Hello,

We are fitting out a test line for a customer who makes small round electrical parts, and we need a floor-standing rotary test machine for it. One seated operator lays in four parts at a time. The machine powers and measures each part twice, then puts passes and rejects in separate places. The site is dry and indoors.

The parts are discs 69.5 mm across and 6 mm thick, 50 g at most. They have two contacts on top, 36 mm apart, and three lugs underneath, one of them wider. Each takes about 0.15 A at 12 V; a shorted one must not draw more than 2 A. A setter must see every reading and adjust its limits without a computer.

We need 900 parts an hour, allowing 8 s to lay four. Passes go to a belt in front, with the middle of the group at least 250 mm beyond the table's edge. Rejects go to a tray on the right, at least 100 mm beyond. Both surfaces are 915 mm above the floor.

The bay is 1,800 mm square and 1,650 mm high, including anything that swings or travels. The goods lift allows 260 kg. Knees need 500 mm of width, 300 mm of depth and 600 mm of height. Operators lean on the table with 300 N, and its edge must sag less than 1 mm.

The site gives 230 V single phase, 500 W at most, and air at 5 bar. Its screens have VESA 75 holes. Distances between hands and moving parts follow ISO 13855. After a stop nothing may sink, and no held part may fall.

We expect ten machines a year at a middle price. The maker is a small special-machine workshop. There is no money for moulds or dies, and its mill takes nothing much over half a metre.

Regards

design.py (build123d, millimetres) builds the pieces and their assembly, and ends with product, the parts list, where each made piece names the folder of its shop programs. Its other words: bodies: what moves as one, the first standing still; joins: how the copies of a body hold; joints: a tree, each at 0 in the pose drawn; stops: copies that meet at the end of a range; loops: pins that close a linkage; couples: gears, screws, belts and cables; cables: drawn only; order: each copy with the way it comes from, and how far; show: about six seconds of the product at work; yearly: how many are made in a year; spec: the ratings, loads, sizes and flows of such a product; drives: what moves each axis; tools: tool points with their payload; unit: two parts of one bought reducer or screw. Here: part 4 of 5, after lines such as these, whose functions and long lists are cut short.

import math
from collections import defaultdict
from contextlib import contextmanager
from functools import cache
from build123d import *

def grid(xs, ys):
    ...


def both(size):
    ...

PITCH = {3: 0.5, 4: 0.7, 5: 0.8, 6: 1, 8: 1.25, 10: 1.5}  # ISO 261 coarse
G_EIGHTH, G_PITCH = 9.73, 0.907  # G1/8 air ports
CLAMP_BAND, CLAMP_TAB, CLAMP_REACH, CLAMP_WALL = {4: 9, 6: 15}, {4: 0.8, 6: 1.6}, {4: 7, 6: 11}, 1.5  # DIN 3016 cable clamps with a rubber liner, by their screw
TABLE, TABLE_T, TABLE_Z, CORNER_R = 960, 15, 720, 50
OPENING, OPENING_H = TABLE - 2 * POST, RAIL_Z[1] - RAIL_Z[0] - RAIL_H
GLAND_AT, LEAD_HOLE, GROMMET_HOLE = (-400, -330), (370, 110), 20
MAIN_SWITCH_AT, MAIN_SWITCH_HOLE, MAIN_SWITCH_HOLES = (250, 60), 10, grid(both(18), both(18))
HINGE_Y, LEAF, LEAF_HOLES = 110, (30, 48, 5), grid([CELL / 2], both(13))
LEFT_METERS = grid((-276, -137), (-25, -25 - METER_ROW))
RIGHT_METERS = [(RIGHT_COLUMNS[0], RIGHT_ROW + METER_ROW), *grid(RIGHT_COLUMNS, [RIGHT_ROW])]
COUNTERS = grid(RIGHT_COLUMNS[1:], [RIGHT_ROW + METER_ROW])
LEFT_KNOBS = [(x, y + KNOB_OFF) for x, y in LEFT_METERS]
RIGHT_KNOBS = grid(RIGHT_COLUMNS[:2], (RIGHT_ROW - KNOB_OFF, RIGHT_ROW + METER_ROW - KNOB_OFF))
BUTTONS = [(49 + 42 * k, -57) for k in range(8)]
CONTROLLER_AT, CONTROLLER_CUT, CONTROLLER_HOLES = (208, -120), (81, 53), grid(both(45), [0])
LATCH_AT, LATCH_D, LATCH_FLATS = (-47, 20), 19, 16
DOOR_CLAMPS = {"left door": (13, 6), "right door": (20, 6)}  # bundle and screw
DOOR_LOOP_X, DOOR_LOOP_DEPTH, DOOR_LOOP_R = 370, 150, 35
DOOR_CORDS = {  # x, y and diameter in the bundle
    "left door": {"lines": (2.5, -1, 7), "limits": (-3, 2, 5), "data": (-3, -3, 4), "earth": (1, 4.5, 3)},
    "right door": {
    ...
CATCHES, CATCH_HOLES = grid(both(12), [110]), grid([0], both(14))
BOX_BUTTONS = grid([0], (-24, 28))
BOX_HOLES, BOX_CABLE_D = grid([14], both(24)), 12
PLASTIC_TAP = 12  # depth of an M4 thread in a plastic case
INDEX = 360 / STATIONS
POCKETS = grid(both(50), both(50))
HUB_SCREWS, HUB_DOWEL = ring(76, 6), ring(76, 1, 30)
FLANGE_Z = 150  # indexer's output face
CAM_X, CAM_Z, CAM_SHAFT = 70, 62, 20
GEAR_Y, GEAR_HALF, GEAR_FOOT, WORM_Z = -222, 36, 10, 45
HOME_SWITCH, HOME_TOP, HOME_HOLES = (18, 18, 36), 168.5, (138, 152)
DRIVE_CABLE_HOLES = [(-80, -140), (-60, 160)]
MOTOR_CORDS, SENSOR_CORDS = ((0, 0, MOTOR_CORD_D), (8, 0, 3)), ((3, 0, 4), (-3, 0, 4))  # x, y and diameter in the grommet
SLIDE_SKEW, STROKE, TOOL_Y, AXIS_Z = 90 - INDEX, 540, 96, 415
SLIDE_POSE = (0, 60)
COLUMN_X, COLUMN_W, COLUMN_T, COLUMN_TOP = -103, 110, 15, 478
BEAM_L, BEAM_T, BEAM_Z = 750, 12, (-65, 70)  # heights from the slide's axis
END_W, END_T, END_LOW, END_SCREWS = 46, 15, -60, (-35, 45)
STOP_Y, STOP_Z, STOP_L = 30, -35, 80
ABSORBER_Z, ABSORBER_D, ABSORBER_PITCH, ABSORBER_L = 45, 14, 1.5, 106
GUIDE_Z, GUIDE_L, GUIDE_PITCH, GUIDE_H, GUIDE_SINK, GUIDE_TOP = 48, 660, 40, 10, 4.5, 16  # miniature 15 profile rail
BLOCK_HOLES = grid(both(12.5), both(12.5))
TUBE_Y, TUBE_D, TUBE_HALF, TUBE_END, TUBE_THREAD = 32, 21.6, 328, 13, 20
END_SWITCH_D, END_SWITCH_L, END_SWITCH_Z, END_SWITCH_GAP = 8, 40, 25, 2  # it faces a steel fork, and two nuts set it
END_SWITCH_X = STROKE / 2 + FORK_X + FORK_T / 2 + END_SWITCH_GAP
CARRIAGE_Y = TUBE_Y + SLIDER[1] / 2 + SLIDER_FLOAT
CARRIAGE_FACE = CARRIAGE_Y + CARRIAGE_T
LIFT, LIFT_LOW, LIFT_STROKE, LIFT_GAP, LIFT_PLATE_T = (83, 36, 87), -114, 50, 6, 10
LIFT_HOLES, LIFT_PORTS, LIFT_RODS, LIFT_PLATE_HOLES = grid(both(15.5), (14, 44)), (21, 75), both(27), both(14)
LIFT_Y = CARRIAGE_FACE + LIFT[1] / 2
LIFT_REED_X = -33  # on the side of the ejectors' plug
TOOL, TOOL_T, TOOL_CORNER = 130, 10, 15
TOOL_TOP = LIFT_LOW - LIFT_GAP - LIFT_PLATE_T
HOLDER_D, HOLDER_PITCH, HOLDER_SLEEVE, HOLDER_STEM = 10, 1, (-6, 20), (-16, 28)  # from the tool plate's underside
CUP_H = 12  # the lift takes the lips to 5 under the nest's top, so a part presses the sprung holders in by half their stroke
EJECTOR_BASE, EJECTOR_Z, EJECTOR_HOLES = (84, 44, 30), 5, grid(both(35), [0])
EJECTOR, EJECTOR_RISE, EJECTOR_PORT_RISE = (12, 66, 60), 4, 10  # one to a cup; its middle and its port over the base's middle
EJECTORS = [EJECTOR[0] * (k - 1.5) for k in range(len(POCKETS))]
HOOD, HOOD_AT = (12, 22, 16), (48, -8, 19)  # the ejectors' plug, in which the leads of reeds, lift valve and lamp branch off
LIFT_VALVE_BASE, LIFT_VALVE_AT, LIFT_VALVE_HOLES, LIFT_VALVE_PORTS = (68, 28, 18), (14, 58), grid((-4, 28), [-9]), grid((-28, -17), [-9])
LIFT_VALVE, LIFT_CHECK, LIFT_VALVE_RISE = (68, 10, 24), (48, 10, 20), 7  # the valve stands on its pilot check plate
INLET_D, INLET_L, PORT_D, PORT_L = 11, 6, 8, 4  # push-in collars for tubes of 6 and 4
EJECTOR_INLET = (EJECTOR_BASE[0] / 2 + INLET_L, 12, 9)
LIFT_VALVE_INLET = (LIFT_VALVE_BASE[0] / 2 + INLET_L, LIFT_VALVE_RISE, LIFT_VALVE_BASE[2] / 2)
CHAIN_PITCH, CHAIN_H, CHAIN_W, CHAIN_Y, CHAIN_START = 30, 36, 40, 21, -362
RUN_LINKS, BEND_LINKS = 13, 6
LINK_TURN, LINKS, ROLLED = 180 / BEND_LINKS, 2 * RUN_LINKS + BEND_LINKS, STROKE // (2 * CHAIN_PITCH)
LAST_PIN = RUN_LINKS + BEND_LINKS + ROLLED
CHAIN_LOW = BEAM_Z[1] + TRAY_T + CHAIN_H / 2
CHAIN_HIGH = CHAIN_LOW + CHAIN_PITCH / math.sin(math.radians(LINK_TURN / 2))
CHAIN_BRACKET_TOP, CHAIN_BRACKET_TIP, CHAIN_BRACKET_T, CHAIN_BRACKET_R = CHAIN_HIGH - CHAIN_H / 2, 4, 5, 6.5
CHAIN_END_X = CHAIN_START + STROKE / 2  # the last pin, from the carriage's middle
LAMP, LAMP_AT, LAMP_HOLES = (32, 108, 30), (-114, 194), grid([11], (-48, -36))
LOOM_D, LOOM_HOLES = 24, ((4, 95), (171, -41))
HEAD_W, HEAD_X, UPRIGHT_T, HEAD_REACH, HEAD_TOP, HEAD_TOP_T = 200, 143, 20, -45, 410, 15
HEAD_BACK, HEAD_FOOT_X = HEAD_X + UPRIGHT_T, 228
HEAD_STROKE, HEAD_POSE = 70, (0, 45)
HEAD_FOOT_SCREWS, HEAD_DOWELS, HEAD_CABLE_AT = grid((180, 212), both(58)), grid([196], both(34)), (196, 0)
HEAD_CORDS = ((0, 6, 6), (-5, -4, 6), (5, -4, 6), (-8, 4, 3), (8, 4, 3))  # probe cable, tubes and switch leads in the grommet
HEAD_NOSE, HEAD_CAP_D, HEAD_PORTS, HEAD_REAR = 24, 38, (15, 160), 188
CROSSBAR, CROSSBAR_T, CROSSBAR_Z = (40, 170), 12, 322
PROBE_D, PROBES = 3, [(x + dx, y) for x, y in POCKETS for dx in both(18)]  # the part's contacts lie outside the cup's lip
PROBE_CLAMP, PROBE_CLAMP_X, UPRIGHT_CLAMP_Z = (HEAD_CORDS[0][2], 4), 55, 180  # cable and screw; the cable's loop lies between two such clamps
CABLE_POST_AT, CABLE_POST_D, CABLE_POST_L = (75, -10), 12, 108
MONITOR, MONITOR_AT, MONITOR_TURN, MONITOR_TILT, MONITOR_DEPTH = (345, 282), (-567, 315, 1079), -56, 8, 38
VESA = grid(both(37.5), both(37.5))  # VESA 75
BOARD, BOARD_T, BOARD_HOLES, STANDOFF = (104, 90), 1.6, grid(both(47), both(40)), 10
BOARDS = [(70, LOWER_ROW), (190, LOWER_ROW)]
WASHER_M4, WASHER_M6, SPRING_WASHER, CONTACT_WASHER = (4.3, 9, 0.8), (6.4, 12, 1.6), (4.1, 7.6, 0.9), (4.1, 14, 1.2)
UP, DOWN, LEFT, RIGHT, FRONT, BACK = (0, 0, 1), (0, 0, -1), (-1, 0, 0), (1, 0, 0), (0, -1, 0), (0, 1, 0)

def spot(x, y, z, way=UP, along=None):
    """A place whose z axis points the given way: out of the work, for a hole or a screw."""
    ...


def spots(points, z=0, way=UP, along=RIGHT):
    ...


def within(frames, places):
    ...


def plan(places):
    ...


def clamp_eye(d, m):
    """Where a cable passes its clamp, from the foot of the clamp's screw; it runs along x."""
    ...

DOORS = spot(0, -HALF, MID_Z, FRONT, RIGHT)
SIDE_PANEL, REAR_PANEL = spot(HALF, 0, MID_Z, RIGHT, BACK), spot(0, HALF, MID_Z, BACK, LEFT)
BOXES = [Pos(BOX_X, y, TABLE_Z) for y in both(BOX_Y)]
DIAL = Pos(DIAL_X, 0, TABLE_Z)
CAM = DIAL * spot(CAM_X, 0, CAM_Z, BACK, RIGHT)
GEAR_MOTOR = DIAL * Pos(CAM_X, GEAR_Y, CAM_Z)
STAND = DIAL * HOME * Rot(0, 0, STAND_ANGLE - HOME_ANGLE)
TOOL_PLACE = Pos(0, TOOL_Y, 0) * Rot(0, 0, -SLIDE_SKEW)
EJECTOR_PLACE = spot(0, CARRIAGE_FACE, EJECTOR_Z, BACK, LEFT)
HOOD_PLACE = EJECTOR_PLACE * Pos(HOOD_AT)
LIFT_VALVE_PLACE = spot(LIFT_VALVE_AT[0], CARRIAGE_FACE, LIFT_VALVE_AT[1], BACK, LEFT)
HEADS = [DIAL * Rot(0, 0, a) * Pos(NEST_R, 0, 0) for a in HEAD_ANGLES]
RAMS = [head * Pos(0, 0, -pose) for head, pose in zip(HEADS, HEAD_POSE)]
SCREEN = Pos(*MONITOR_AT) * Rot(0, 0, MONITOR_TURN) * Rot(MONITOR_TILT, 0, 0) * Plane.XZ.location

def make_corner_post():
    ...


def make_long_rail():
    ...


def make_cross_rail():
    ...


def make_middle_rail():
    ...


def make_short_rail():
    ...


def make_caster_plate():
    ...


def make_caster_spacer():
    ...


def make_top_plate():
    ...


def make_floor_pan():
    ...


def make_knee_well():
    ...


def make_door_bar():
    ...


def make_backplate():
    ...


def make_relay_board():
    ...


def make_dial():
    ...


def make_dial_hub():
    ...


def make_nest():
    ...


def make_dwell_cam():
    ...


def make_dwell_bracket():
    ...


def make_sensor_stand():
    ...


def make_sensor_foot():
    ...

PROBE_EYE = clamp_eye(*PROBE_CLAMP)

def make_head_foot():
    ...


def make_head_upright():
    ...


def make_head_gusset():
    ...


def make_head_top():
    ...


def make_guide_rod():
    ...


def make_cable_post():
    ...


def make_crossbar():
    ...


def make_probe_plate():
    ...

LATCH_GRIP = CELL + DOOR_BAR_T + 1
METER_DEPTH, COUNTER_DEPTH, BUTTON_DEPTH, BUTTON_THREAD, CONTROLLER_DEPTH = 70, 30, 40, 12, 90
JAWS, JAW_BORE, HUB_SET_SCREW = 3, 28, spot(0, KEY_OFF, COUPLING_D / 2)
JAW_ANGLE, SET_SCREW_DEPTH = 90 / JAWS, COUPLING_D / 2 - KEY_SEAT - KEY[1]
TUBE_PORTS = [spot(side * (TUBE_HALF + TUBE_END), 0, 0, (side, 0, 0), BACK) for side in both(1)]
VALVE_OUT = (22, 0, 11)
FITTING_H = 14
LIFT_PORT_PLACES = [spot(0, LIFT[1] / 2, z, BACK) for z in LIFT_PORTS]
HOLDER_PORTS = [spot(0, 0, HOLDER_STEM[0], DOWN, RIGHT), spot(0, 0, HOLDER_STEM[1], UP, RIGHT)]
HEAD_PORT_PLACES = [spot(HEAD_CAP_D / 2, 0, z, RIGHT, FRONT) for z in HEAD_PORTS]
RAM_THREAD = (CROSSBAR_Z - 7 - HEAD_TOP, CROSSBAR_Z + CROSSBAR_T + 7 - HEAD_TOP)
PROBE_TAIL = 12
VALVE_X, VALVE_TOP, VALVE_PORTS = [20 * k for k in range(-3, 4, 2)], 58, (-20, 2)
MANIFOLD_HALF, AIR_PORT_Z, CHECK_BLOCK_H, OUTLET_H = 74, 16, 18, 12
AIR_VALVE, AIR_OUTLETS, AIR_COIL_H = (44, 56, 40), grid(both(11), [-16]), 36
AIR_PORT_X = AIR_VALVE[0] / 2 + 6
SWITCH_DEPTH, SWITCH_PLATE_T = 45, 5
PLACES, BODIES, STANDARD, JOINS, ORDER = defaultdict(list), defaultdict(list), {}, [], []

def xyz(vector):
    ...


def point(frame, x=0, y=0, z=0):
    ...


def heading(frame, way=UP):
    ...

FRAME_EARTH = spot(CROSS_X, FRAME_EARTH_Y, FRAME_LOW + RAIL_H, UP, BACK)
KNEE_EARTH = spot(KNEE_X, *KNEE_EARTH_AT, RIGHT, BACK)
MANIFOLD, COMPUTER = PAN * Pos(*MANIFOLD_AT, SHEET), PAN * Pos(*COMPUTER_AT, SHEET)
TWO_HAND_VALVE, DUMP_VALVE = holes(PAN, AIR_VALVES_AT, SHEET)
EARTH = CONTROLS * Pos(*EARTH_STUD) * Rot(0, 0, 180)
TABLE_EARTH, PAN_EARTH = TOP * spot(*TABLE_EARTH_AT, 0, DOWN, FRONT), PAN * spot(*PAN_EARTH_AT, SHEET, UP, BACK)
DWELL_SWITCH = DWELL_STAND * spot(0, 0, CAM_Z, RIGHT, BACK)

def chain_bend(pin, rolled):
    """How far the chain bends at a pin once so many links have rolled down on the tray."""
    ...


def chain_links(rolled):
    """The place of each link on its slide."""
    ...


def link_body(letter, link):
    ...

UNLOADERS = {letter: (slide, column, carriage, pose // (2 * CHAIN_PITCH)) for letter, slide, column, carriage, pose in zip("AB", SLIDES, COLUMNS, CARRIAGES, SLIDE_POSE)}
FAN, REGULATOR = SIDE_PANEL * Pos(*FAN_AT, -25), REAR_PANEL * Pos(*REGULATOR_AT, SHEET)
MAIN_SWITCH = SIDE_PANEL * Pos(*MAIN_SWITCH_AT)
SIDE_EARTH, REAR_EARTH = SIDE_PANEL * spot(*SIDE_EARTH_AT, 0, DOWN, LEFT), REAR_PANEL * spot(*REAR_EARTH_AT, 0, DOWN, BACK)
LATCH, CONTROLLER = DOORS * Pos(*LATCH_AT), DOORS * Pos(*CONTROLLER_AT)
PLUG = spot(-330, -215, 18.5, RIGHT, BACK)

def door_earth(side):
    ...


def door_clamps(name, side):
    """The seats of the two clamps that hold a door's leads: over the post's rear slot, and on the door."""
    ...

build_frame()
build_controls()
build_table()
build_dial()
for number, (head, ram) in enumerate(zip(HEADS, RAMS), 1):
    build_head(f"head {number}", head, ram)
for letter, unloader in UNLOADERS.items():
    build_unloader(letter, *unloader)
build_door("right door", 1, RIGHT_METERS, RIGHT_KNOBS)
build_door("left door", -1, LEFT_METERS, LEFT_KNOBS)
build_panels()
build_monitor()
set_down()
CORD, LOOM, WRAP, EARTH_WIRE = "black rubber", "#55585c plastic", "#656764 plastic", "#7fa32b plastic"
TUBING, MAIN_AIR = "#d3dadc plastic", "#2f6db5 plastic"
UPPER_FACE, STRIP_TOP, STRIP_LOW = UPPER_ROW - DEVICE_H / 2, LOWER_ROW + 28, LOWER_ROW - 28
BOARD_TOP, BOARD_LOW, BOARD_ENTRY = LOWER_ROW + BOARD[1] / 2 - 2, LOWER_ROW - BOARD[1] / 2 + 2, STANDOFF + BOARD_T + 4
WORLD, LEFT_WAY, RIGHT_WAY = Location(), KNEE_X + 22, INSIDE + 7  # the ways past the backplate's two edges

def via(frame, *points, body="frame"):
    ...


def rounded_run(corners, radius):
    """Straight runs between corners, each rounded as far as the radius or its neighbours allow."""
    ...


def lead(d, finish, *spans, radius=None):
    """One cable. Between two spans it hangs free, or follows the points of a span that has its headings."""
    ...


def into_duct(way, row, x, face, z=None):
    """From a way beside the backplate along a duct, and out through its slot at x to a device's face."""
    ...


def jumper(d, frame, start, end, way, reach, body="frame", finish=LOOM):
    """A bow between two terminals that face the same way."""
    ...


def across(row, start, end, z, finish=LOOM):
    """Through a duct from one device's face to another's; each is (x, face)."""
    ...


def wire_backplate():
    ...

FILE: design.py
def wire_earth():
    """Each from its own screw or stud to an earth block of the terminal strip."""
    over_washer, over_stud, (dx, _, d), (x, y) = 2.5 + CONTACT_WASHER[2], 3.5, MOTOR_CORDS[1], DRIVE_CABLE_HOLES[0]
    motor = via(GEAR_MOTOR, (-160, 50, WORM_Z + 15), (-138, 56, WORM_Z + 15)) + via(WORLD, (x + dx, y, TABLE_Z + CAM_Z + WORM_Z + 15), (x + dx, y, 614), (LEFT_WAY, -165, 600))
    cord = via(MAIN_SWITCH, (0, 14, -SWITCH_DEPTH), (0, 14, -SWITCH_DEPTH - 30)) + via(WORLD, (RIGHT_WAY, 120, 500))
    stud = (18, 0, over_stud), (50, 0, over_stud)
    for start, way, row, slot, face in (
        (cord, RIGHT_WAY, 0, -240, STRIP_TOP),
        (via(EARTH, (18, 0, 2.5), (50, 0, 10)), LEFT_WAY, 0, -200, STRIP_TOP),
        (via(TABLE_EARTH, (18, 0, over_washer), (50, 0, over_washer), (50, 0, 150)) + via(WORLD, (LEFT_WAY, -150, 520)), LEFT_WAY, 0, -180, STRIP_TOP),
        (motor, LEFT_WAY, 0, -160, STRIP_TOP),
        (via(KNEE_EARTH, *stud, (80, 0, 22)), LEFT_WAY, 0, -220, STRIP_TOP),
        (via(REAR_EARTH, *stud, (50, 0, 80)) + via(WORLD, (LEFT_WAY, 300, 400)), LEFT_WAY, 0, -220, STRIP_TOP),
        (via(SIDE_EARTH, *stud, (100, 0, 33)), RIGHT_WAY, 1, -240, STRIP_LOW),
        (via(FRAME_EARTH, (18, 0, over_washer), (60, 0, over_washer)), LEFT_WAY, 1, -100, STRIP_LOW),
        (via(PAN_EARTH, *stud, (100, 0, 100)) + via(WORLD, (LEFT_WAY, -160, 305)), LEFT_WAY, 1, -100, STRIP_LOW),
    ):
        lead(d, EARTH_WIRE, start + into_duct(way, row, slot, face))
    across(0, (20, UPPER_FACE), (-160, STRIP_TOP), 12, EARTH_WIRE)  # from the earth terminal of the control supply's metal case


def wire_supply():
    coil = [(-440, -285), (-495, -300), (-580, -345), (-560, -410), (-488, -385), (-490, -305), (-560, -270), (-618, -300), (-605, -375), (-548, -392), (-510, -335), (-470, -285)]
    floor = via(PLUG, (0, 0, -38), (0, 0, -70)) + via(WORLD, *[(x, y, 4 + 8 * (k > 5)) for k, (x, y) in enumerate(coil)], (*GLAND_AT, 70), (*GLAND_AT, 310))
    behind = via(WORLD, (LEFT_WAY + 6, GLAND_AT[1], 310), (LEFT_WAY + 6, 60, 310), (340, 60, 310))
    lead(8, CORD, floor + behind + via(MAIN_SWITCH, (10, -8, -140), (10, -8, -SWITCH_DEPTH)), radius=45)
    switched = via(MAIN_SWITCH, (-10, -8, -SWITCH_DEPTH), (-10, -8, -SWITCH_DEPTH - 45)) + via(WORLD, (RIGHT_WAY, 100, 480))
    lead(7, CORD, switched + into_duct(RIGHT_WAY, 0, -240, UPPER_FACE))
    lead(4, CORD, via(FAN, (60, -45, 12), (85, -45, 12)) + via(WORLD, (RIGHT_WAY, -112, 400)) + into_duct(RIGHT_WAY, 1, -200, STRIP_LOW))
    for y, row, x, face in ((-20, 1, -220, STRIP_LOW), (20, 0, 200, UPPER_FACE)):
        lead(5, CORD, via(COMPUTER, (90, y, 25), (150, y, 25)) + via(WORLD, (RIGHT_WAY, 120 + y, 340)) + into_duct(RIGHT_WAY, row, x, face))


def wire_air():
    coil_y, coil_z = AIR_VALVE[1] / 2, AIR_VALVE[2] + AIR_COIL_H / 2
    for d, valve, (x, y, z), slot, shift in ((7, MANIFOLD, (VALVE_X[-1], 62, 42), 220, 0), (6, TWO_HAND_VALVE, (11, coil_y, coil_z), -20, -12), (4, DUMP_VALVE, (0, coil_y, coil_z), -40, -24)):
        rise = via(WORLD, (RIGHT_WAY - 45, shift - 180, 270), (RIGHT_WAY, shift - 180, 360), (RIGHT_WAY, shift - 170, 450))
        lead(d, LOOM, via(valve, (x, y, z), (x, 110 + shift, z)) + rise + into_duct(RIGHT_WAY, 0, slot, UPPER_FACE))
    air = via(REGULATOR, (40, 0, 28), (85, 0, 28), (85, 0, -70)) + via(WORLD, (RIGHT_WAY + 12, 380, 330), (RIGHT_WAY + 12, -150, 330))
    lead(8, MAIN_AIR, air + via(DUMP_VALVE, (AIR_PORT_X + 36, 0, 100), (AIR_PORT_X + 36, 0, AIR_PORT_Z), (AIR_PORT_X, 0, AIR_PORT_Z)))
    for valve, after, port in ((DUMP_VALVE, TWO_HAND_VALVE, AIR_PORT_X), (TWO_HAND_VALVE, MANIFOLD, MANIFOLD_HALF)):
        lead(8, MAIN_AIR, via(valve, (-AIR_PORT_X, 0, AIR_PORT_Z)) + via(after, (port, 0, AIR_PORT_Z)))


def wire_monitor():
    hanging = [(-385, 305, 1050), (-345, 345, 990), (-342, 360, 870), (-383, 400, 815), (-412, 450, 760), (-400, 520, 690)]
    for d, shift, start in ((6, 0, via(SCREEN, (50, -106, -22), (50, -200, -22), (110, -200, -40), (100, -10, -55))), (4, 7, via(SCREEN, (80, -106, -22), (80, -135, -22), (80, -135, -60), (110, -20, -62)))):
        inside = via(REAR_PANEL * Pos(*LEAD_HOLE), (0, 0.8 * shift - 2.5, 45), (0, 0.8 * shift - 2.5, -70))
        rest = via(WORLD, (-60, 410, 560 + shift)) + via(COMPUTER, (-170, 3 * shift, 25), (-90, 3 * shift, 25))
        lead(d, CORD, start + via(Pos(shift, 0, 0), *hanging) + inside + rest, radius=40)


def door_loop(name, side):
    """The middle of a door's bundle: up through the clamp on the post, round a loop that lets the door swing right round, and through the clamp on the door."""
    (x0, y0, z0), (x1, y1, z1) = (point(DOORS.inverse() * seat, *clamp_eye(*DOOR_CLAMPS[name])) for seat in door_clamps(name, side))
    x, leg = side * DOOR_LOOP_X, DOOR_LOOP_R + CLAMP_BAND[6]
    fixed = via(DOORS, (x0, y0 - leg, z0 - leg), (x0, y0 - leg, z0), (x0, y0 + leg, z0), (x, y0 + leg, -DOOR_LOOP_DEPTH), (x, y1, -DOOR_LOOP_DEPTH))
    return rounded_run(fixed + via(DOORS, (x, y1, z1), (x1 - side * leg, y1, z1), (x1 - side * leg, y1, z1 - leg), body=name), DOOR_LOOP_R)


def door_lead(cord, name, side, start, *end, finish=LOOM):
    """One lead from the cabinet to its terminal on a door; its place in the bundle turns with each bend."""
    x, y, d = DOOR_CORDS[name][cord]
    line, off, before = [], Vector(heading(DOORS, (x, y, 0))), Vector(heading(DOORS))
    for body, at, way in door_loop(name, side):
        after = Vector(way)
        off, before = off - (before + after) * off.dot(after) / (1 + before.dot(after)), after
        line.append([body, xyz(Vector(at) + off), way])
    (x0, y0, z0), (x1, y1, z1) = (point(DOORS.inverse(), *mark[1]) for mark in (line[0], line[-1]))
    on_door = via(DOORS, (x1, y1, z1), (x1, y1, -125), (*end[0][:2], -125), *end, body=name)
    lead(d, finish, start + via(DOORS, (x0, y0, z0 - 45), (x0, y0, z0)), line[1:-1], on_door)


def wire_doors():
    def terminals(meters, dx=0):
        return [(x + dx, y - 4, -METER_DEPTH - 8) for x, y in meters]

    def from_duct(way, row, x, face):
        return into_duct(way, row, x, face)[::-1] + via(WORLD, (way, -275 - 50 * (way < 0), 330 + 10 * row))

    def from_computer(way, side):
        return via(COMPUTER, (side * 90, -45, 25), (side * 150, -45, 25)) + via(WORLD, (way, 70, 350), (way, -275 - 50 * (way < 0), 350))

    for name, side, way, meters, knobs in (("left door", -1, LEFT_WAY, LEFT_METERS, LEFT_KNOBS), ("right door", 1, RIGHT_WAY, RIGHT_METERS[::-1], RIGHT_KNOBS[::-1])):
        door_lead("lines", name, side, from_duct(way, 1, -140 + 20 * side, STRIP_LOW), terminals(meters)[0])  # 24 V and the four test lines
        door_lead("limits", name, side, from_duct(way, 0, 120 + 20 * side, UPPER_FACE), terminals(meters, -32)[0])  # the four limit contacts, to PLC inputs
        door_lead("data", name, side, from_computer(way, side), terminals(meters, -12)[0])  # RS-485, to the computer
        for d, out, back in ((4, 12, -12), (3, -22, -32)):
            for start, end in zip(terminals(meters, out), terminals(meters, back)[1:]):
                jumper(d, DOORS, start, end, DOWN, 20, name)
        for dx in (-3, 0, 3):
            for (x, y), end in zip(knobs, terminals(meters, 26 + dx)):
                jumper(1.6, DOORS, (x + dx, y, -10), end, DOWN, 14, name)
        ring_end = [point(DOORS.inverse() * door_earth(side), x, 0, 3.5) for x in (40, 18)]
        door_lead("earth", name, side, from_duct(way, 1, -160 + 20 * side, STRIP_LOW), *ring_end, finish=EARTH_WIRE)
    for k, (cord, (x, y)) in enumerate(zip(("passes", "rejects"), COUNTERS)):
        door_lead(cord, "right door", 1, from_duct(RIGHT_WAY, 0, 120 + 20 * k, UPPER_FACE), (x, y - 4, -COUNTER_DEPTH - 8))
    for ((x, y), (after, _)), dy in grid(list(zip(BUTTONS, BUTTONS[1:])), both(4)):
        jumper(3, DOORS, (x + 4, y + dy, -BUTTON_DEPTH), (after - 4, y + dy, -BUTTON_DEPTH), DOWN, 15, "right door")
    door_lead("buttons", "right door", 1, from_duct(RIGHT_WAY, 0, 180, UPPER_FACE), (BUTTONS[-1][0] + 4, BUTTONS[-1][1], -BUTTON_DEPTH))
    x, y = CONTROLLER_AT
    door_lead("mains", "right door", 1, from_duct(RIGHT_WAY, 0, -80, UPPER_FACE), (x + 20, y, -CONTROLLER_DEPTH), finish=CORD)
    door_lead("run", "right door", 1, from_duct(RIGHT_WAY, 0, 160, UPPER_FACE), (x, y + 14, -CONTROLLER_DEPTH))  # run and brake
    motor = via(GEAR_MOTOR, (-160, 56, WORM_Z), (-138, 56, WORM_Z), (-105, 82, WORM_Z)) + via(WORLD, (*DRIVE_CABLE_HOLES[0], TABLE_Z + CAM_Z + WORM_Z), (*DRIVE_CABLE_HOLES[0], 600), (300, -300, 600))
    door_lead("motor", "right door", 1, motor, (x - 20, y, -CONTROLLER_DEPTH), finish=CORD)


def wire_table():
    x, y = DRIVE_CABLE_HOLES[1]
    dwell = via(DWELL_SWITCH, (0, 0, 18), (0, 0, 50)) + via(WORLD, (80, y, 765), (x + 3, y, 765))
    home = via(STAND, (0, 0, HOME_TOP - HOME_SWITCH[2]), (0, 0, 70), (45, -25, 25), (105, -5, 4)) + via(WORLD, (x - 90, y, 724), (x - 40, y, 755), (x - 3, y, 755))
    for start, (dx, _, d), slot in zip((dwell, home), SENSOR_CORDS, (80, 120)):
        lead(d, CORD, start + via(WORLD, (x + dx, y, 580 + dx), (LEFT_WAY, 60, 560 + dx)) + into_duct(LEFT_WAY, 0, slot, UPPER_FACE))
    (_, stop), (_, start) = BOX_BUTTONS
    for box, side in zip(BOXES, both(1)):  # stop or reset button to the safety relay, start button to the two-hand relay
        for first, dy, slot in (([(0, stop - 2.6, 20)], -2.6, -40), ([(0, start - 14, 24), (0, stop + 2.6, 13)], 2.6, -20)):
            below = via(box, *first, (0, stop + dy, -115 + dy)) + via(WORLD, (LEFT_WAY, side * 320 + dy, 605 + dy), (LEFT_WAY, side * 200, 520 + dy))
            lead(5, LOOM, below + into_duct(LEFT_WAY, 0, slot, UPPER_FACE), radius=15)


def to_valve(valve, port, height=150):
    x, y = VALVE_X[valve], VALVE_PORTS[port]
    return via(MANIFOLD, (x, y, height + 10 * port), (x, y, VALVE_TOP + CHECK_BLOCK_H + OUTLET_H))


def to_outlet(valve, outlet, height=150):
    return via(valve, (*AIR_OUTLETS[outlet], height), (*AIR_OUTLETS[outlet], AIR_VALVE[2] + OUTLET_H))


PROBE_LOOPS = (((152, 0, 288), 58), ((161, 0, 286), 43))  # the middle of each probe cable's loop, in the upright's window, and its slope


def wire_head(number, head, ram, way, valve):
    name, (x, _), tail = f"head {number}", HEAD_CABLE_AT, CROSSBAR_Z + PROBE_TAIL
    outlet, probe_cord, tubes, switch_leads = CROSSBAR_Z + PROBE_EYE[2], HEAD_CORDS[0], HEAD_CORDS[1:3], HEAD_CORDS[3:]
    sheath, back, grip = PROBE_CLAMP_X - 12, HEAD_BACK + PROBE_EYE[2], CLAMP_BAND[4] / 2 + CLAMP_WALL

    def down(dx, dy, top, z):
        foot = Vector(point(head, x + dx, dy))
        return via(head, (x + dx, dy, top), (x + dx, dy, z - TABLE_Z)) + via(WORLD, (way, foot.Y - 70, z))

    for px, py in PROBES:
        level = tail + 14 + (px < 0) * 3
        lead(1.4, LOOM, via(ram, (px, py, tail), (px, py, level), (sheath - 20, py * 0.6, level), (sheath - 20, py / 25, tail + 14), (sheath - 10, py / 25, outlet), (sheath + 1, py / 25, outlet), body=name))
    board = into_duct(way, 1, BOARDS[number - 1][0] - 10, BOARD_LOW, BOARD_ENTRY)
    middle, slope = PROBE_LOOPS[number - 1]
    crown = [["frame", point(head, *middle), heading(head * Rot(0, slope, 0), RIGHT)]]
    fixed = via(head, (back, 0, UPRIGHT_CLAMP_Z + grip), (back, 0, 150), (x - 10, 18, 100)) + down(*probe_cord[:2], 50, 600)
    lead(probe_cord[2], LOOM, via(ram, (sheath, 0, outlet), (PROBE_CLAMP_X + grip, 0, outlet), body=name), crown, fixed + via(WORLD, (way, 40, 330)) + board)
    for port, (z, (dx, dy, d)) in enumerate(zip(HEAD_PORTS, tubes)):
        out, level = HEAD_CAP_D / 2 + VALVE_OUT[2], HEAD_TOP + HEAD_PORTS[0] + 8 * port
        start = via(head, (out, 1 - VALVE_OUT[0], HEAD_TOP + z), (out, -58, HEAD_TOP + z), (CABLE_POST_AT[0] + 12, -30, level + 40 * port), (HEAD_X, dy, level))
        inside = via(WORLD, (way - 6, -130, 590 - 8 * port), (way - math.copysign(80, way), -290, 420))
        lead(d, TUBING, start + down(dx, dy, level, 590 - 8 * port) + inside + to_valve(valve, port))
    for z, (dx, dy, d) in zip((60, 130), switch_leads):
        start = via(head, (0, 21, HEAD_TOP + z - 10), (0, 21, HEAD_TOP + z - 30), (CABLE_POST_AT[0], dy + dx / 8, HEAD_TOP + 24 + dx / 4))
        lead(d, CORD, start + down(dx, dy, HEAD_TOP + 24, 572 + dx / 4) + via(WORLD, (way, 40, 520)) + into_duct(way, 0, 160, UPPER_FACE))


WRAP_UPPER = [(-391, -22, 62), (-378, -29, 0), (-332, -37, -75), (-270, -56, -162), (-190, -68, -230), (COLUMN_X, -68, -253)]
WRAP_LOWER = {
    "A": [(72, -68, 146), (98, 10, 112), (68, 70, 90), (*LOOM_HOLES[0], 54), (*LOOM_HOLES[0], 3)],
    "B": [(62, -66, 172), (135, -52, 118), (*LOOM_HOLES[1], 40), (*LOOM_HOLES[1], 3)],
}
WRAP_RING, WRAP_BRANCH = 7, TABLE_Z + AXIS_Z - 150  # the lines lie in a ring; those of the cylinder leave at this height


def beside(marks, side):
    """One line of a bundle: it keeps the side of the middle that it has at the last mark."""
    line = []
    for body, at, way in marks[::-1]:
        side = (side - Vector(way) * side.dot(Vector(way))).normalized()
        line.append([body, xyz(Vector(at) + side * WRAP_RING), way])
    return line[::-1]


def wire_slide(letter, slide, column, carriage, rolled, way, valve):
    moving, lowering, number = f"carriage {letter}", f"tool {letter}", "AB".index(letter)
    corners = (via(slide, *WRAP_UPPER) + via(column, *WRAP_LOWER[letter]))[::-1]
    wrap = [["frame", point(column, *LOOM_HOLES[number], -30), list(UP)], *rounded_run(corners, 120)]
    lead(LOOM_D, WRAP, wrap)

    def up_wrap(source, turn, z, branch=math.inf):
        """From the cabinet up the wrapped loom, as two spans."""
        line = [mark for mark in beside(wrap, Vector(heading(slide * Rot(0, 0, turn), FRONT))) if mark[1][2] < branch]
        x, y, mouth = line[0][1]
        return source[::-1] + via(WORLD, (way - math.copysign(25, way), -280, z), (x, y, z), (x, y, mouth - 10)), line

    def from_controller(z, slot):
        return via(WORLD, (way, -130, z)) + into_duct(way, 0, slot, UPPER_FACE)

    links = within([slide], chain_links(rolled))
    lines = ((TUBING, to_outlet(DUMP_VALVE, number)), (CORD, from_controller(590, 100 + 120 * number)), (TUBING, to_outlet(TWO_HAND_VALVE, number)))
    inlets = (point(EJECTOR_PLACE, *EJECTOR_INLET), point(HOOD_PLACE, HOOD[0] / 2), point(LIFT_VALVE_PLACE, *LIFT_VALVE_INLET))
    for k, (finish, source) in enumerate(lines):  # air for the ejectors, signals, air for the lift
        dy, (x, y, z) = WRAP_RING * (k - 1), inlets[k]
        entry = via(slide, (-400, dy, CHAIN_LOW), (-400, CHAIN_Y + dy, CHAIN_LOW), (CHAIN_START, CHAIN_Y + dy, CHAIN_LOW))
        chain = [[link_body(letter, n), point(links[n], CHAIN_PITCH / 2, dy), heading(links[n], RIGHT)] for n in range(RUN_LINKS - 1, LAST_PIN + 1)]
        outlet = [(CHAIN_END_X, CHAIN_Y + dy, CHAIN_HIGH), (-138, CHAIN_Y + dy, CHAIN_HIGH), (-138, 78 + dy, 112 + dy), (x - 45, y, z), (x, y, z)]
        lead(6, finish, *up_wrap(source, -90 * k, 596 + dy), entry, chain, via(carriage, *outlet, body=moving))
    under = BEAM_Z[0] - 3.5
    for port, side in enumerate(both(1)):
        x = side * (TUBE_HALF + TUBE_END + VALVE_OUT[2])
        back = [(x, 14, under), (-305, 14, under)] if side > 0 else [(x, 0, under - 10)]
        tube = via(slide, (x, TUBE_Y + VALVE_OUT[0] - 1, 0), (x, 80, 0), (x, 80, under - 10 * (side < 0)), *back, (-306, -34 + 4 * side, -112))
        lead(6, TUBING, *up_wrap(to_valve(valve, port), 90 + 30 * side, 578 + 4 * side, WRAP_BRANCH), tube[::-1])
        x, tail = side * (BEAM_L / 2 - 6), side * (END_SWITCH_X + END_SWITCH_L)
        back = [(x - 30 * side, 19, under), (-300, 19, under)] if side > 0 else []
        switch = via(slide, (tail, TUBE_Y, END_SWITCH_Z), (x, TUBE_Y, END_SWITCH_Z), (x, 19, 0), (x, 19, under - 6), *back, (-300 + 2 * side, -30, -112))
        lead(3, CORD, *up_wrap(from_controller(562, 200), 270 + 45 * side, 562 + 2 * side, WRAP_BRANCH), switch[::-1])
    ports, face = CARRIAGE_FACE + EJECTOR[2] + PORT_L, LIFT_Y + LIFT[1] / 2
    for port, z in zip(LIFT_VALVE_PORTS, LIFT_PORTS):
        (x, y, high), out, low = point(LIFT_VALVE_PLACE, *port, LIFT_VALVE_BASE[2] + PORT_L), face + FITTING_H + 20, LIFT_LOW + z
        lead(4, TUBING, via(carriage, (x, y, high), (x, out, high), (x, out, low), (0, out, low), (0, face + FITTING_H, low), body=moving))
    for z, x, reach in zip(LIFT_PORTS, (3, -3), (30, 20)):
        jumper(3, carriage, point(HOOD_PLACE, x, -6, HOOD[2] / 2), (LIFT_REED_X, face + 4, LIFT_LOW + z), BACK, reach, moving, CORD)
    x, y, z = point(HOOD_PLACE, 0, 6, HOOD[2] / 2)
    coil = point(LIFT_VALVE_PLACE, LIFT_VALVE[0] / 2, LIFT_VALVE_RISE, LIFT_VALVE_BASE[2] + LIFT_CHECK[2] + LIFT_VALVE[2] / 2)
    lead(3, CORD, via(carriage, (x, y, z), (x, coil[1], z), (x, *coil[1:]), coil, body=moving))
    cups, level = sorted(plan(within([TOOL_PLACE], spots(POCKETS)))), EJECTOR_Z + EJECTOR_PORT_RISE
    for (x, y), port in zip(cups, [EJECTORS[k] for k in (0, 1, 3, 2)]):
        side, top, out = math.copysign(1, x), TOOL_TOP - TOOL_T + HOLDER_STEM[1] + FITTING_H, ports + 38 - abs(port)
        past_plate = [(side * 78, y + 6, top + 18)] if y < CARRIAGE_Y else []
        rise = [(x, y, top - 8), (x, y, top + 18), *past_plate, (port + side * 102, out, top + 24), (port + side * 102, out, level + 18 + LIFT_STROKE / 2)]
        fixed = via(carriage, (port, ports, level), (port, out, level), (port, out, level + 18), body=moving)
        lead(4, TUBING, fixed, via(carriage, *rise[::-1], body=lowering))  # a bow that rolls with the lift
    if letter == "B":
        x, y = LAMP_AT[0], CARRIAGE_FACE + CHAIN_BRACKET_T + LAMP[2] / 2
        lead(3, CORD, via(carriage, (x, y, LAMP_AT[1] - LAMP[1] / 2), (x, y, 115), point(HOOD_PLACE, 0, 95), point(HOOD_PLACE, 0, HOOD[1] / 2), body=moving))


wire_backplate()
wire_earth()
wire_supply()
wire_air()
wire_monitor()
wire_doors()
wire_table()
for number, station in enumerate(zip(HEADS, RAMS, (LEFT_WAY, RIGHT_WAY), (0, 2)), 1):
    wire_head(number, *station)
for (letter, unloader), way, valve in zip(UNLOADERS.items(), (LEFT_WAY, RIGHT_WAY), (1, 3)):
    wire_slide(letter, *unloader, way, valve)


# ================================================================ the list of pieces
ALUMINIUM, PROFILE, SHEET_STEEL = "aluminium 6061-T6", "aluminium 6063-T6", "steel DC01"
ANODISED, CABINET_PAINT, BLACKENED, ZINC = "aluminium", "#dddbd3 paint", "blackened steel", "zinc steel"
BLACK, WHITE, GREY, YELLOW = "black plastic", "#e6e4dc plastic", "#8d9094 plastic", "#d6a21c plastic"


def made(material, finish, *names):
    return {name: {"folder": name.lower().replace(" ", "_"), "material": material, "finish": finish} for name in names}


def bought(name, material, finish, grams, *threads):
    return {"bought": name, "material": material, "finish": finish, "grams": grams, **({"threads": [t for group in threads for t in group]} if threads else {})}


def tapped(d, places, depth, pitch=None, male=False):
    """Threads that run from each place down its z."""
    return [{"male": male, "d": d, "pitch": pitch or PITCH[d], "from": point(place), "to": point(place, z=-depth)} for place in places]


def threaded(d, places, length, pitch=None):
    return tapped(d, places, length, pitch, male=True)


def thin_nut(d, pitch, height, use, grams):
    return bought(f"thin nut M{d}x{pitch} for {use}", "steel", ZINC, grams, tapped(d, [Pos(0, 0, height)], height, pitch))


def cable_clamp(d, m, grams):
    return bought(f"lined cable clamp (P-clip) DIN 3016, {d} x {CLAMP_BAND[m]}, hole for M{m}", "steel", ZINC, grams)


ORIGIN = [Location()]
CASTER = "levelling caster 80F, 500 kg"
HINGE = "butt hinge 60 x 48 for profile 40, zinc"
QUARTER_TURN = "quarter-turn latch with lever and key lock, grip 46"
PUSH_BUTTON = "lit push button 22, square, threaded M22 x 1, 24 V"
SPEED_SET = "speed controller 100 x 60 with run input and brake output, for a 230 V 180 W motor"
STOP_BOX = "control box with emergency stop (2 NC) and start button (NO and NC), 24 V"
START_BOX = "control box with reset button and start button (NO and NC), 24 V"
INDEXER = "roller gear cam indexing gearbox, 70 centres, 5 stops, 270 degree index"
WORM_DRIVE = "worm gear motor 230 V 180 W 18:1 with power-off brake and capacitor, foot mounted, shaft 20"
JAW_COUPLING = "flexible jaw coupling 24, 55 x 78, bores 20 with keyways, spider 98 Shore A, 60 N m"
VALVE_ISLAND = "manifold with four 5/3 valves, each with a double pilot check block and hand release, 24 V 3 W each"
ISOLATOR = "lockable main switch 230 V 20 A, 2 poles, with terminal cover and earth terminal, panel mounted"
SEALED = "snap-in cable grommet with rubber membrane for a 32 mm hole, IP54"
RODLESS = "magnetically coupled rodless air cylinder, bore 20, stroke 550"
GUIDED = "guided air cylinder, bore 20, stroke 50, with two reed switches"
ROUND_CYLINDER = "round air cylinder with stroke setting, bore 32, stroke 70, with two reed switches"
CUP = "vacuum cup 20 with M5 fitting"
DRAG_CHAIN = "cable drag chain 25 x 25, R58, pitch 30"

PIECES = {
    **made(PROFILE, ANODISED, "Corner post", "Long rail", "Cross rail", "Middle rail", "Short rail", "Chain tray"),
    **made(ALUMINIUM, ANODISED, "Caster plate", "Caster spacer", "Top plate", "Dial", "Sensor stand", "Sensor foot"),
    **made(ALUMINIUM, ANODISED, "Column foot", "Column", "Tall gusset", "Side gusset", "Adaptor plate", "Beam", "End plate"),
    **made(ALUMINIUM, ANODISED, "Cylinder bracket", "Carriage plate", "Tool plate"),
    **made(ALUMINIUM, ANODISED, "Head foot", "Head upright", "Head gusset", "Head top", "Crossbar", "Cable post"),
    **made("aluminium 5052-H32", ANODISED, "Chain bracket"),
    **made(SHEET_STEEL, CABINET_PAINT, "Left door", "Right door", "Knee well", "Side panel", "Rear panel", "Floor pan"),
    **made("mild steel S235", ZINC, "Door bar", "Backplate", "Dwell bracket"),
    **made("steel C45", BLACKENED, "Dial hub", "Dwell cam", "Stop bar", "Driver fork"),
    **made("hardened shaft steel", "steel", "Guide rod"),
    **made("phenolic laminate", "#8e3526 plastic", "Nest"),
    **made("phenolic laminate", "#d9cfb8 plastic", "Probe plate"),
    **made("FR4", "green plastic", "Relay board"),
    **{name: {"bought": size} for name, size in STANDARD.items()},
    "Nut M4": {"bought": "ISO4032 M4"},
    "Nut M10": {"bought": "ISO4032 M10"},
    "Lock nut M4": {"bought": "ISO10511 M4"},
    "Lock nut M5": {"bought": "ISO7040 M5"},
    "Washer M4": {"bought": "ISO7089 M4"},
    "Washer M6": {"bought": "ISO7089 M6"},
    "Contact washer M4": bought("toothed contact washer M4, 4.1 x 14 x 1.2", "spring steel", ZINC, 1.3),
    "Spring washer M4": bought("spring lock washer M4, DIN 127 B, 4.1 x 7.6 x 0.9", "spring steel", ZINC, 0.2),
    "Weld stud": bought("weld stud M4 x 10, ISO 13918 PT, steel 4.8, copper plated", "mild steel S235", "copper plated steel", 0.9, threaded(4, [Pos(0, 0, 10)], 8)),
    "Ram nut": {"bought": "ISO4035 M10x1.25"},
    "Switch nut": {"bought": "ISO4035 M12x1"},
    "End switch nut": {"bought": "ISO4035 M8x1"},
    "Holder nut": {"bought": "ISO4035 M10x1"},
    "Absorber nut": {**thin_nut(ABSORBER_D, ABSORBER_PITCH, 6, "a shock absorber", 8), "finish": BLACKENED},
    "Tube nut": thin_nut(20, 1.5, 5, "a rodless cylinder", 11),
    "Nose nut": thin_nut(24, 2, 8, "a round cylinder", 27),
    "Gland nut": thin_nut(16, 1.5, 5, "a cable gland", 3),
    "Button nut": thin_nut(22, 1, 5, "a push button", 8),
    "Latch nut": thin_nut(19, 1, 4, "a latch", 7),
    "Potentiometer nut": thin_nut(7, 0.75, 2, "a bush", 1),
    **{f"Hammer nut M{m}": bought(f"hammer nut with leaf spring for profile 40, slot 8, M{m}", "steel", ZINC, 5, tapped(m, [Pos(0, 0, 2.2)], 7.2)) for m in (4, 5, 6)},
    "Standoff": bought("hexagon spacer M3 x 10, male and female", "brass", "brass", 2, threaded(3, ORIGIN, 6), tapped(3, [Pos(0, 0, STANDOFF)], 7)),
    "Corner bracket": bought("die-cast corner bracket for profile 40 x 80, four screws", "aluminium", ANODISED, 105),
    "Caster body": bought(CASTER, "aluminium", "#e4e0d2 paint", 950),
    "Caster foot": bought(CASTER, "steel", BLACK, 330),
    "Caster wheel": bought(CASTER, "PA6", BLACK, 110),
    "Hinge post leaf": bought(HINGE, "zinc", ZINC, 52),
    "Hinge door leaf": bought(HINGE, "zinc", ZINC, 48),
    "Latch body": bought(QUARTER_TURN, "zinc", "chrome", 95, threaded(LATCH_D, ORIGIN, LATCH_GRIP - 0.2, 1)),
    "Latch handle": bought(QUARTER_TURN, "zinc", "chrome", 55, tapped(4, [spot(0, 0, -LATCH_GRIP - 2.8, DOWN)], 12)),
    "Latch tongue": bought("latch tongue 42, square 7", "steel", ZINC, 20),
    "Door catch": bought("magnetic door catch 40 N", "ABS", WHITE, 35, tapped(4, spots(CATCH_HOLES, 0, DOWN), PLASTIC_TAP)),
    "Panel meter": bought("digital panel ammeter 96 x 48, 2 A, with low and high limit on one pass relay, set-point input and RS-485, 24 V 2 W", "ABS", BLACK, 180),
    "Counter": bought("LCD counter 56 x 28, 24 V", "ABS", BLACK, 45),
    "Potentiometer": bought("potentiometer 1 k, bush M7, knurled shaft 6", "steel", ZINC, 9, threaded(7, [Pos(0, 0, 7)], 7, 0.75)),
    "Knob": bought("push-on knob 15, for a shaft of 6", "ABS", BLACK, 3),

    "Button body": bought(PUSH_BUTTON, "PC", "#c9cbc8 plastic", 22, threaded(22, ORIGIN, BUTTON_THREAD, 1)),
    "Button cap": bought(PUSH_BUTTON, "PC", "#a9aaa2 plastic", 2),
    "Speed controller": bought(SPEED_SET, "ABS", "#2b2925 plastic", 260),
    "Speed knob": bought(SPEED_SET, "aluminium", ANODISED, 10),
    "Stop box base": bought(STOP_BOX, "ABS", BLACK, 70, tapped(4, spots(BOX_HOLES, 0, DOWN), PLASTIC_TAP)),
    "Stop box lid": bought(STOP_BOX, "ABS", YELLOW, 150),
    "Stop mushroom": bought(STOP_BOX, "ABS", "#b3281e plastic", 15),
    "Start box base": bought(START_BOX, "ABS", BLACK, 70, tapped(4, spots(BOX_HOLES, 0, DOWN), PLASTIC_TAP)),
    "Start box lid": bought(START_BOX, "ABS", YELLOW, 130),
    "Aerosol can": {**bought("aerosol can 400 ml", "steel", "#e3e3e0 paint", 330), "prop": True},
    "Indexer housing": bought(INDEXER, "cast iron", "#26282a paint", 15500),
    "Indexer turret": bought(INDEXER, "steel", "steel", 2500, tapped(8, spots(HUB_SCREWS, FLANGE_Z), 15)),
    "Indexer cam": bought(INDEXER, "steel", "steel", 2000),
    "Turret bearing": bought(INDEXER, "steel", "steel", 220),
    "Turret cover": bought(INDEXER, "cast iron", "#26282a paint", 420),
    "Turret seal": bought(INDEXER, "steel", BLACK, 12),
    "Cam bearing": bought(INDEXER, "steel", "steel", 125),
    "Cam cover": bought(INDEXER, "cast iron", "#26282a paint", 210),
    "Cam seal": bought(INDEXER, "steel", BLACK, 7),
    "Parallel key": bought("parallel key DIN 6885 A 6 x 6 x 25", "steel", "steel", 7),
    "Coupling hub": bought(JAW_COUPLING, "aluminium", ANODISED, 190, tapped(5, [HUB_SET_SCREW], SET_SCREW_DEPTH - 0.3)),
    "Coupling spider": bought(JAW_COUPLING, "TPE", "#b3281e plastic", 20),
    "Gear motor case": bought(WORM_DRIVE, "aluminium", "#1b1c1e paint", 8200),
    "Gear motor output": bought(WORM_DRIVE, "steel", "steel", 1100),
    "Motor capacitor": bought(WORM_DRIVE, "PP", WHITE, 60),
    "Dwell switch": bought("inductive proximity switch M12, range 4 mm, 24 V", "brass", "chrome", 30, threaded(12, [Pos(0, 0, 18)], 56, 1)),
    "Home switch": bought("inductive proximity switch 18 x 18, range 5 mm, 24 V", "ABS", BLACK, 25),
    "Guide rail": bought("profile rail MGN15, 660 long", "steel", "steel", 700),
    "Ball block": bought("linear guide ball block MGN15H", "steel", "steel", 92, tapped(3, spots(BLOCK_HOLES, GUIDE_TOP), 4)),
    "Cylinder tube": bought(RODLESS, "stainless steel", "chrome", 420, threaded(TUBE_THREAD, TUBE_PORTS, TUBE_END, 1.5), tapped(G_EIGHTH, TUBE_PORTS, 8, G_PITCH)),
    "Cylinder slider": bought(RODLESS, "aluminium", ANODISED, 290),
    "Shock absorber": bought("shock absorber M14 x 1.5, stroke 16", "steel", BLACKENED, 95, threaded(ABSORBER_D, [Pos(0, 0, ABSORBER_L - 10)], ABSORBER_L - 20, ABSORBER_PITCH)),
    "End switch": bought("flush inductive proximity switch M8, range 3 mm, 24 V", "brass", "chrome", 12, threaded(END_SWITCH_D, [Pos(0, 0, END_SWITCH_L)], END_SWITCH_L, 1)),
    "Flow valve": bought("elbow flow control valve G1/8 for tube 6", "brass", "chrome", 20, threaded(G_EIGHTH, ORIGIN, 6.5, G_PITCH)),
    "Push-in fitting": bought("push-in fitting M5 for tube 4", "brass", "chrome", 3, threaded(5, ORIGIN, 3.5)),
    "Lift body": bought(GUIDED, "aluminium", ANODISED, 620, tapped(5, LIFT_PORT_PLACES, 5)),
    "Lift plate": bought(GUIDED, "steel", "steel", 370, tapped(5, spots(grid(LIFT_PLATE_HOLES, [0]), -LIFT_GAP - LIFT_PLATE_T, DOWN), LIFT_PLATE_T)),
    "Cup holder": bought(
        "sprung vacuum cup holder (level compensator) M10 x 1, stroke 10, 2 to 4 N, ports M5", "brass", "chrome", 16,
        threaded(HOLDER_D, [Pos(0, 0, HOLDER_SLEEVE[1])], HOLDER_SLEEVE[1] - HOLDER_SLEEVE[0], HOLDER_PITCH), tapped(5, HOLDER_PORTS, 6),
    ),
    "Cup fitting": bought(CUP, "brass", "brass", 3, threaded(5, [Pos(0, 0, 4.5)], 4.5)),
    "Vacuum cup": bought(CUP, "rubber NBR", "black rubber", 1),
    "Ejector block": bought("manifold of four compact vacuum ejectors 12 wide, each with suction valve, check valve and automatic timed blow-off, 24 V 2 W each, with plug", "aluminium", ANODISED, 450),
    "Lift valve": bought("5/2 solenoid valve 10 wide on a sub-base, with double pilot check plate and exhaust throttles, 24 V 2 W", "aluminium", ANODISED, 180),
    "Reject lamp": bought("LED signal lamp 24 V 1 W", "PC", WHITE, 70, tapped(4, spots(LAMP_HOLES), PLASTIC_TAP)),
    "Chain fixed run": bought(DRAG_CHAIN, "PA6", BLACK, 13 * RUN_LINKS),
    "Chain link": bought(DRAG_CHAIN, "PA6", BLACK, 13),
    "Chain moving run": bought(DRAG_CHAIN, "PA6", BLACK, 13 * (LINKS - LAST_PIN)),
    "Head cylinder body": bought(ROUND_CYLINDER, "aluminium", ANODISED, 420, threaded(HEAD_NOSE, ORIGIN, 24, 2), tapped(G_EIGHTH, HEAD_PORT_PLACES, 8, G_PITCH)),
    "Head cylinder rod": bought(ROUND_CYLINDER, "steel", "chrome", 430, threaded(10, [Pos(0, 0, RAM_THREAD[1])], RAM_THREAD[1] - RAM_THREAD[0], 1.25)),
    "Stroke sleeve": bought(ROUND_CYLINDER, "steel", BLACKENED, 200),
    "Ball bush": bought("flanged linear ball bush LMF12UU", "steel", "steel", 76),
    "Test probe": bought("spring test probe 3 with receptacle, 3 A", "brass", "brass", 3),
    "Monitor": bought("LCD monitor 15 inch 24 V 15 W, VESA 75", "ABS", BLACK, 2100, tapped(4, spots(VESA, -MONITOR_DEPTH, DOWN), 10)),
    "Monitor arm": bought("monitor swing arm, VESA 75", "aluminium", "black paint", 650),
    "DIN rail": bought("mounting rail EN 60715 35 x 7.5, 240 long", "steel", ZINC, 80),
    "Cable duct": bought("slotted wiring duct 40 x 40, 500 long", "PVC", GREY, 130),
    "Main switch": bought(ISOLATOR, "PA6", BLACK, 110, tapped(4, spots(MAIN_SWITCH_HOLES), PLASTIC_TAP)),
    "Switch plate": bought(ISOLATOR, "PA6", YELLOW, 12),
    "Switch knob": bought(ISOLATOR, "PA6", "#b3281e plastic", 12),
    "Motor breaker": bought("motor-protective circuit breaker 230 V, 1.6 to 2.5 A, with auxiliary contact", "PA6", GREY, 280),
    "Breaker": bought("residual-current breaker with overload trip, 2 poles, 230 V 10 A 30 mA", "PA6", WHITE, 200),
    "Contactor": bought("contactor 9 A, coil 24 V 2.4 W", "PA6", GREY, 330),
    "Safety relay": bought("safety relay for emergency stop with monitored reset, 2 channels, 3 safety contacts, 24 V 2 W", "PA6", YELLOW, 190),
    "Two-hand relay": bought("two-hand control relay, ISO 13851 type IIIC, 3 safety contacts, 24 V 2 W", "PA6", YELLOW, 190),
    "Test supply": bought("rail power supply 230 V to 12 V 4.5 A 54 W", "PC", GREY, 190),
    "Control supply": bought("rail power supply 230 V to 24 V 6.5 A 156 W", "aluminium", ANODISED, 600),
    "Controller": bought("PLC with 40 inputs and 40 transistor outputs, 24 V 10 W", "ABS", WHITE, 650),
    "Terminal strip": bought("finger-safe terminal blocks 30 x 2.5 mm2 with earth blocks and fuses", "PA6", GREY, 260),
    "Earth terminal": bought("ring terminal M4", "copper", "copper", 1),
    "Valve manifold": bought(VALVE_ISLAND, "aluminium", ANODISED, 1150),
    "Check block": bought(VALVE_ISLAND, "aluminium", ANODISED, 55),
    "Dump valve": bought("soft-start and dump valve G1/4, 24 V 3 W", "aluminium", ANODISED, 330),
    "Two-hand valve": bought("monitored dual 3/2 safety valve G1/4, two coils 24 V 3 W", "aluminium", ANODISED, 420),
    "Filter regulator": bought("air filter regulator G1/4 with gauge", "aluminium", ANODISED, 420),
    "Computer": bought("fanless PC with two RS-485 ports, 24 V 15 W", "aluminium", "black paint", 1200),
    "Fan": bought("fan 120 x 25, 24 V 3 W", "PBT", BLACK, 160),
    "Cable gland": bought("cable gland M16 x 1.5", "PA6", BLACK, 9, threaded(16, ORIGIN, 8, 1.5)),
    "Panel grommet": bought("snap-in cable grommet for a 20 mm hole, bore 16", "PA6", BLACK, 2),
    **{f"{use} grommet": bought(SEALED, "PA6", BLACK, 7) for use in ("Table", "Motor", "Head", "Loom", "Blind")},
    "Probe cable clamp": cable_clamp(*PROBE_CLAMP, 3),
    "Left door cable clamp": cable_clamp(*DOOR_CLAMPS["left door"], 10),
    "Right door cable clamp": cable_clamp(*DOOR_CLAMPS["right door"], 13),
    "Hole plug": bought("snap-in blanking plug for a 12 mm hole", "PA6", "#dddbd3 plastic", 1),
    "Mains plug": bought("mains plug 230 V 10 A with earth", "PVC", BLACK, 45),
}
PIECES["End plate"]["threads"] = tapped(ABSORBER_D, [Pos(STOP_Y, ABSORBER_Z, END_T)], END_T, ABSORBER_PITCH) + tapped(10, [Pos(STOP_Y, STOP_Z, END_T)], END_T)
PIECES["Tool plate"]["threads"] = tapped(HOLDER_D, spots(POCKETS, TOOL_T), TOOL_T, HOLDER_PITCH)


# ================================================================ axes
def joint(name, kind, on, moves, frame, axis, travel=None, **words):
    return {"name": name, "type": kind, "on": on, "moves": moves, "at": point(frame), "axis": heading(frame, axis), **({"range": list(travel)} if travel else {}), **words}


def air_drive(name, fixed, moving, newtons, speed):
    """Rated at 0.5 MPa, peak at 0.7 MPa."""
    return {"joint": name, "by": [fixed, moving], "rated": newtons, "peak": round(1.4 * newtons), "speed": speed}


def chain_pin(letter, pin):
    return f"chain {letter} pin {pin}"


def slide_at(letter, links_down):
    """A slide, with its chain, so many double pitches out from the dial."""
    rolled = UNLOADERS[letter][-1]
    pins = {chain_pin(letter, pin): chain_bend(pin, links_down) - chain_bend(pin, rolled) for pin in range(RUN_LINKS, LAST_PIN)}
    return {f"slide {letter}": 2 * CHAIN_PITCH * (links_down - rolled), **pins}


JOINTS = [
    joint("dial", "hinge", "frame", "dial", DIAL * Pos(0, 0, FLANGE_Z), DOWN),
    joint("cam shaft", "hinge", "frame", "cam shaft", CAM, UP),
    # Two magnet catches hold the doors shut, and the latch locks the left one over the right one's lip; once open they are moved by hand
    joint("left door", "hinge", "frame", "left door", DOORS * Pos(-OPENING / 2, 0, LEAF[2]), FRONT, (0, 180), after={"latch": 90}, holds_by="hand"),
    joint("right door", "hinge", "frame", "right door", DOORS * Pos(OPENING / 2, 0, LEAF[2]), BACK, (0, 180), after={"latch": 90, "left door": 90}, holds_by="hand"),
    joint("latch", "hinge", "left door", "latch", LATCH, UP, (0, 90), holds_by=["Latch handle-1", "Latch body-1"]),
]
# 180 W through 18:1 gives 16 N m at 78 rpm on the cam, and 30 N m at the dial in mid-index; an index of 0.58 s with full nests takes 18.
# The dial's speed is its mean over one turn of the cam, 0.77 s; in mid-index it reaches 220 degrees a second.
DRIVES = [{"joint": "dial", "by": ["Gear motor case-1", "Gear motor output-1"], "rated": 30, "peak": 45, "speed": 93, "brake": True}]
STOPS, LOOPS, TOOLS = [], [], []
for number, (ram, pose) in enumerate(zip(RAMS, HEAD_POSE), 1):
    name = f"head {number}"
    JOINTS.append(joint(name, "slide", "frame", name, ram * Pos(0, 0, HEAD_TOP), DOWN, (-pose, HEAD_STROKE - pose)))
    DRIVES.append(air_drive(name, f"Head cylinder body-{number}", f"Head cylinder rod-{number}", 345, 100))
    STOPS.append({"joint": name, "at": -pose, "between": [f"Head cylinder rod-{number}", f"Head cylinder body-{number}"]})
    STOPS.append({"joint": name, "at": HEAD_STROKE - pose, "between": [f"Stroke sleeve-{number}", f"Head cylinder body-{number}"]})
for number, ((letter, (slide, _, carriage, rolled)), pose) in enumerate(zip(UNLOADERS.items(), SLIDE_POSE), 1):
    links = within([slide], chain_links(rolled))
    JOINTS.append(joint(f"slide {letter}", "slide", "frame", f"carriage {letter}", carriage * Pos(0, TUBE_Y, 0), RIGHT, (-pose, STROKE - pose)))
    over_nest = {"after": slide_at(letter, 0)} if pose else {}  # the cups enter the pockets only with the slide at its end
    JOINTS.append(joint(f"lift {letter}", "slide", f"carriage {letter}", f"tool {letter}", carriage * Pos(0, LIFT_Y, LIFT_LOW), DOWN, (0, LIFT_STROKE), **over_nest))
    for pin in range(RUN_LINKS, LAST_PIN):
        bend = chain_bend(pin, rolled)
        JOINTS.append(joint(chain_pin(letter, pin), "hinge", link_body(letter, pin - 1), link_body(letter, pin), links[pin], FRONT, (-bend, LINK_TURN - bend), limp=True))
    LOOPS.append({"between": [link_body(letter, LAST_PIN - 1), f"carriage {letter}"], "at": point(links[LAST_PIN]), "axis": heading(slide, FRONT)})
    DRIVES.append(air_drive(f"slide {letter}", f"Cylinder tube-{number}", f"Cylinder slider-{number}", 157, 500))
    DRIVES.append(air_drive(f"lift {letter}", f"Lift body-{number}", f"Lift plate-{number}", 118, 200))
    for end, at in enumerate((-pose, STROKE - pose)):
        STOPS.append({"joint": f"slide {letter}", "at": at, "between": [f"Stop bar-{2 * number - 1}", f"Set screw M10x{STOP_L}-{2 * number - 1 + end}"]})
    STOPS += [{"joint": f"lift {letter}", "at": at, "between": [f"Lift plate-{number}", f"Lift body-{number}"]} for at in (0, LIFT_STROKE)]
    TOOLS.append({"on": f"Tool plate-{number}", "at": point(carriage * TOOL_PLACE, z=TOOL_TOP - TOOL_T + HOLDER_STEM[0] - CUP_H), "payload_kg": 0.2})


def slides_at(links_down):
    return {name: value for letter in UNLOADERS for name, value in slide_at(letter, links_down).items()}


def heads_at(down):
    return {f"head {number}": down - pose for number, pose in enumerate(HEAD_POSE, 1)}


def lifts_at(down):
    return {f"lift {letter}": down for letter in UNLOADERS}


SHOW = [
    {"move": slides_at(0), "seconds": 0.13, "steady": True},
    {"move": heads_at(0), "seconds": 0.4},
    {"move": {"dial": INDEX}, "seconds": 0.8},
    {"move": {**heads_at(HEAD_STROKE), **lifts_at(LIFT_STROKE)}, "seconds": 0.7},
    {"move": lifts_at(0), "seconds": 0.3},
    *[{"move": slides_at(k), "seconds": 0.13, "steady": True} for k in range(1, ROLLED + 1)],
    {"move": lifts_at(LIFT_STROKE), "seconds": 0.3},
    {"move": lifts_at(0), "seconds": 0.3},
    *[{"move": slides_at(k), "seconds": 0.13, "steady": True} for k in reversed(range(ROLLED))],
    {"move": heads_at(0), "seconds": 0.7},
    {"move": {"dial": 2 * INDEX}, "seconds": 0.8},
]

if __name__ == "__main__":
    assembly = Compound(children=[
        *[place * make_corner_post() for place in PLACES["Corner post"]],  # Corner post
        *[place * make_caster_plate() for place in PLACES["Caster plate"]],  # Caster plate
        *[place * make_caster_spacer() for place in PLACES["Caster spacer"]],  # Caster spacer
        *[place * make_long_rail() for place in PLACES["Long rail"]],  # Long rail
        *[place * make_short_rail() for place in PLACES["Short rail"]],  # Short rail
        *[place * make_cross_rail() for place in PLACES["Cross rail"]],  # Cross rail
        *[place * make_middle_rail() for place in PLACES["Middle rail"]],  # Middle rail
        *[place * make_knee_well() for place in PLACES["Knee well"]],  # Knee well
        *[place * make_door_bar() for place in PLACES["Door bar"]],  # Door bar
        *[place * make_backplate() for place in PLACES["Backplate"]],  # Backplate
        *[place * make_relay_board() for place in PLACES["Relay board"]],  # Relay board
        *[place * make_top_plate() for place in PLACES["Top plate"]],  # Top plate
        *[place * make_floor_pan() for place in PLACES["Floor pan"]],  # Floor pan
        *[place * make_dwell_cam() for place in PLACES["Dwell cam"]],  # Dwell cam
        *[place * make_dwell_bracket() for place in PLACES["Dwell bracket"]],  # Dwell bracket
        *[place * make_sensor_foot() for place in PLACES["Sensor foot"]],  # Sensor foot
        *[place * make_sensor_stand() for place in PLACES["Sensor stand"]],  # Sensor stand
        *[place * make_dial() for place in PLACES["Dial"]],  # Dial
        *[place * make_nest() for place in PLACES["Nest"]],  # Nest
        *[place * make_dial_hub() for place in PLACES["Dial hub"]],  # Dial hub
        *[place * make_head_foot() for place in PLACES["Head foot"]],  # Head foot
        *[place * make_head_upright() for place in PLACES["Head upright"]],  # Head upright
        *[place * make_head_gusset() for place in PLACES["Head gusset"]],  # Head gusset
        *[place * make_head_top() for place in PLACES["Head top"]],  # Head top
        *[place * make_cable_post() for place in PLACES["Cable post"]],  # Cable post
        *[place * make_crossbar() for place in PLACES["Crossbar"]],  # Crossbar
        *[place * make_guide_rod() for place in PLACES["Guide rod"]],  # Guide rod
        *[place * make_probe_plate() for place in PLACES["Probe plate"]],  # Probe plate
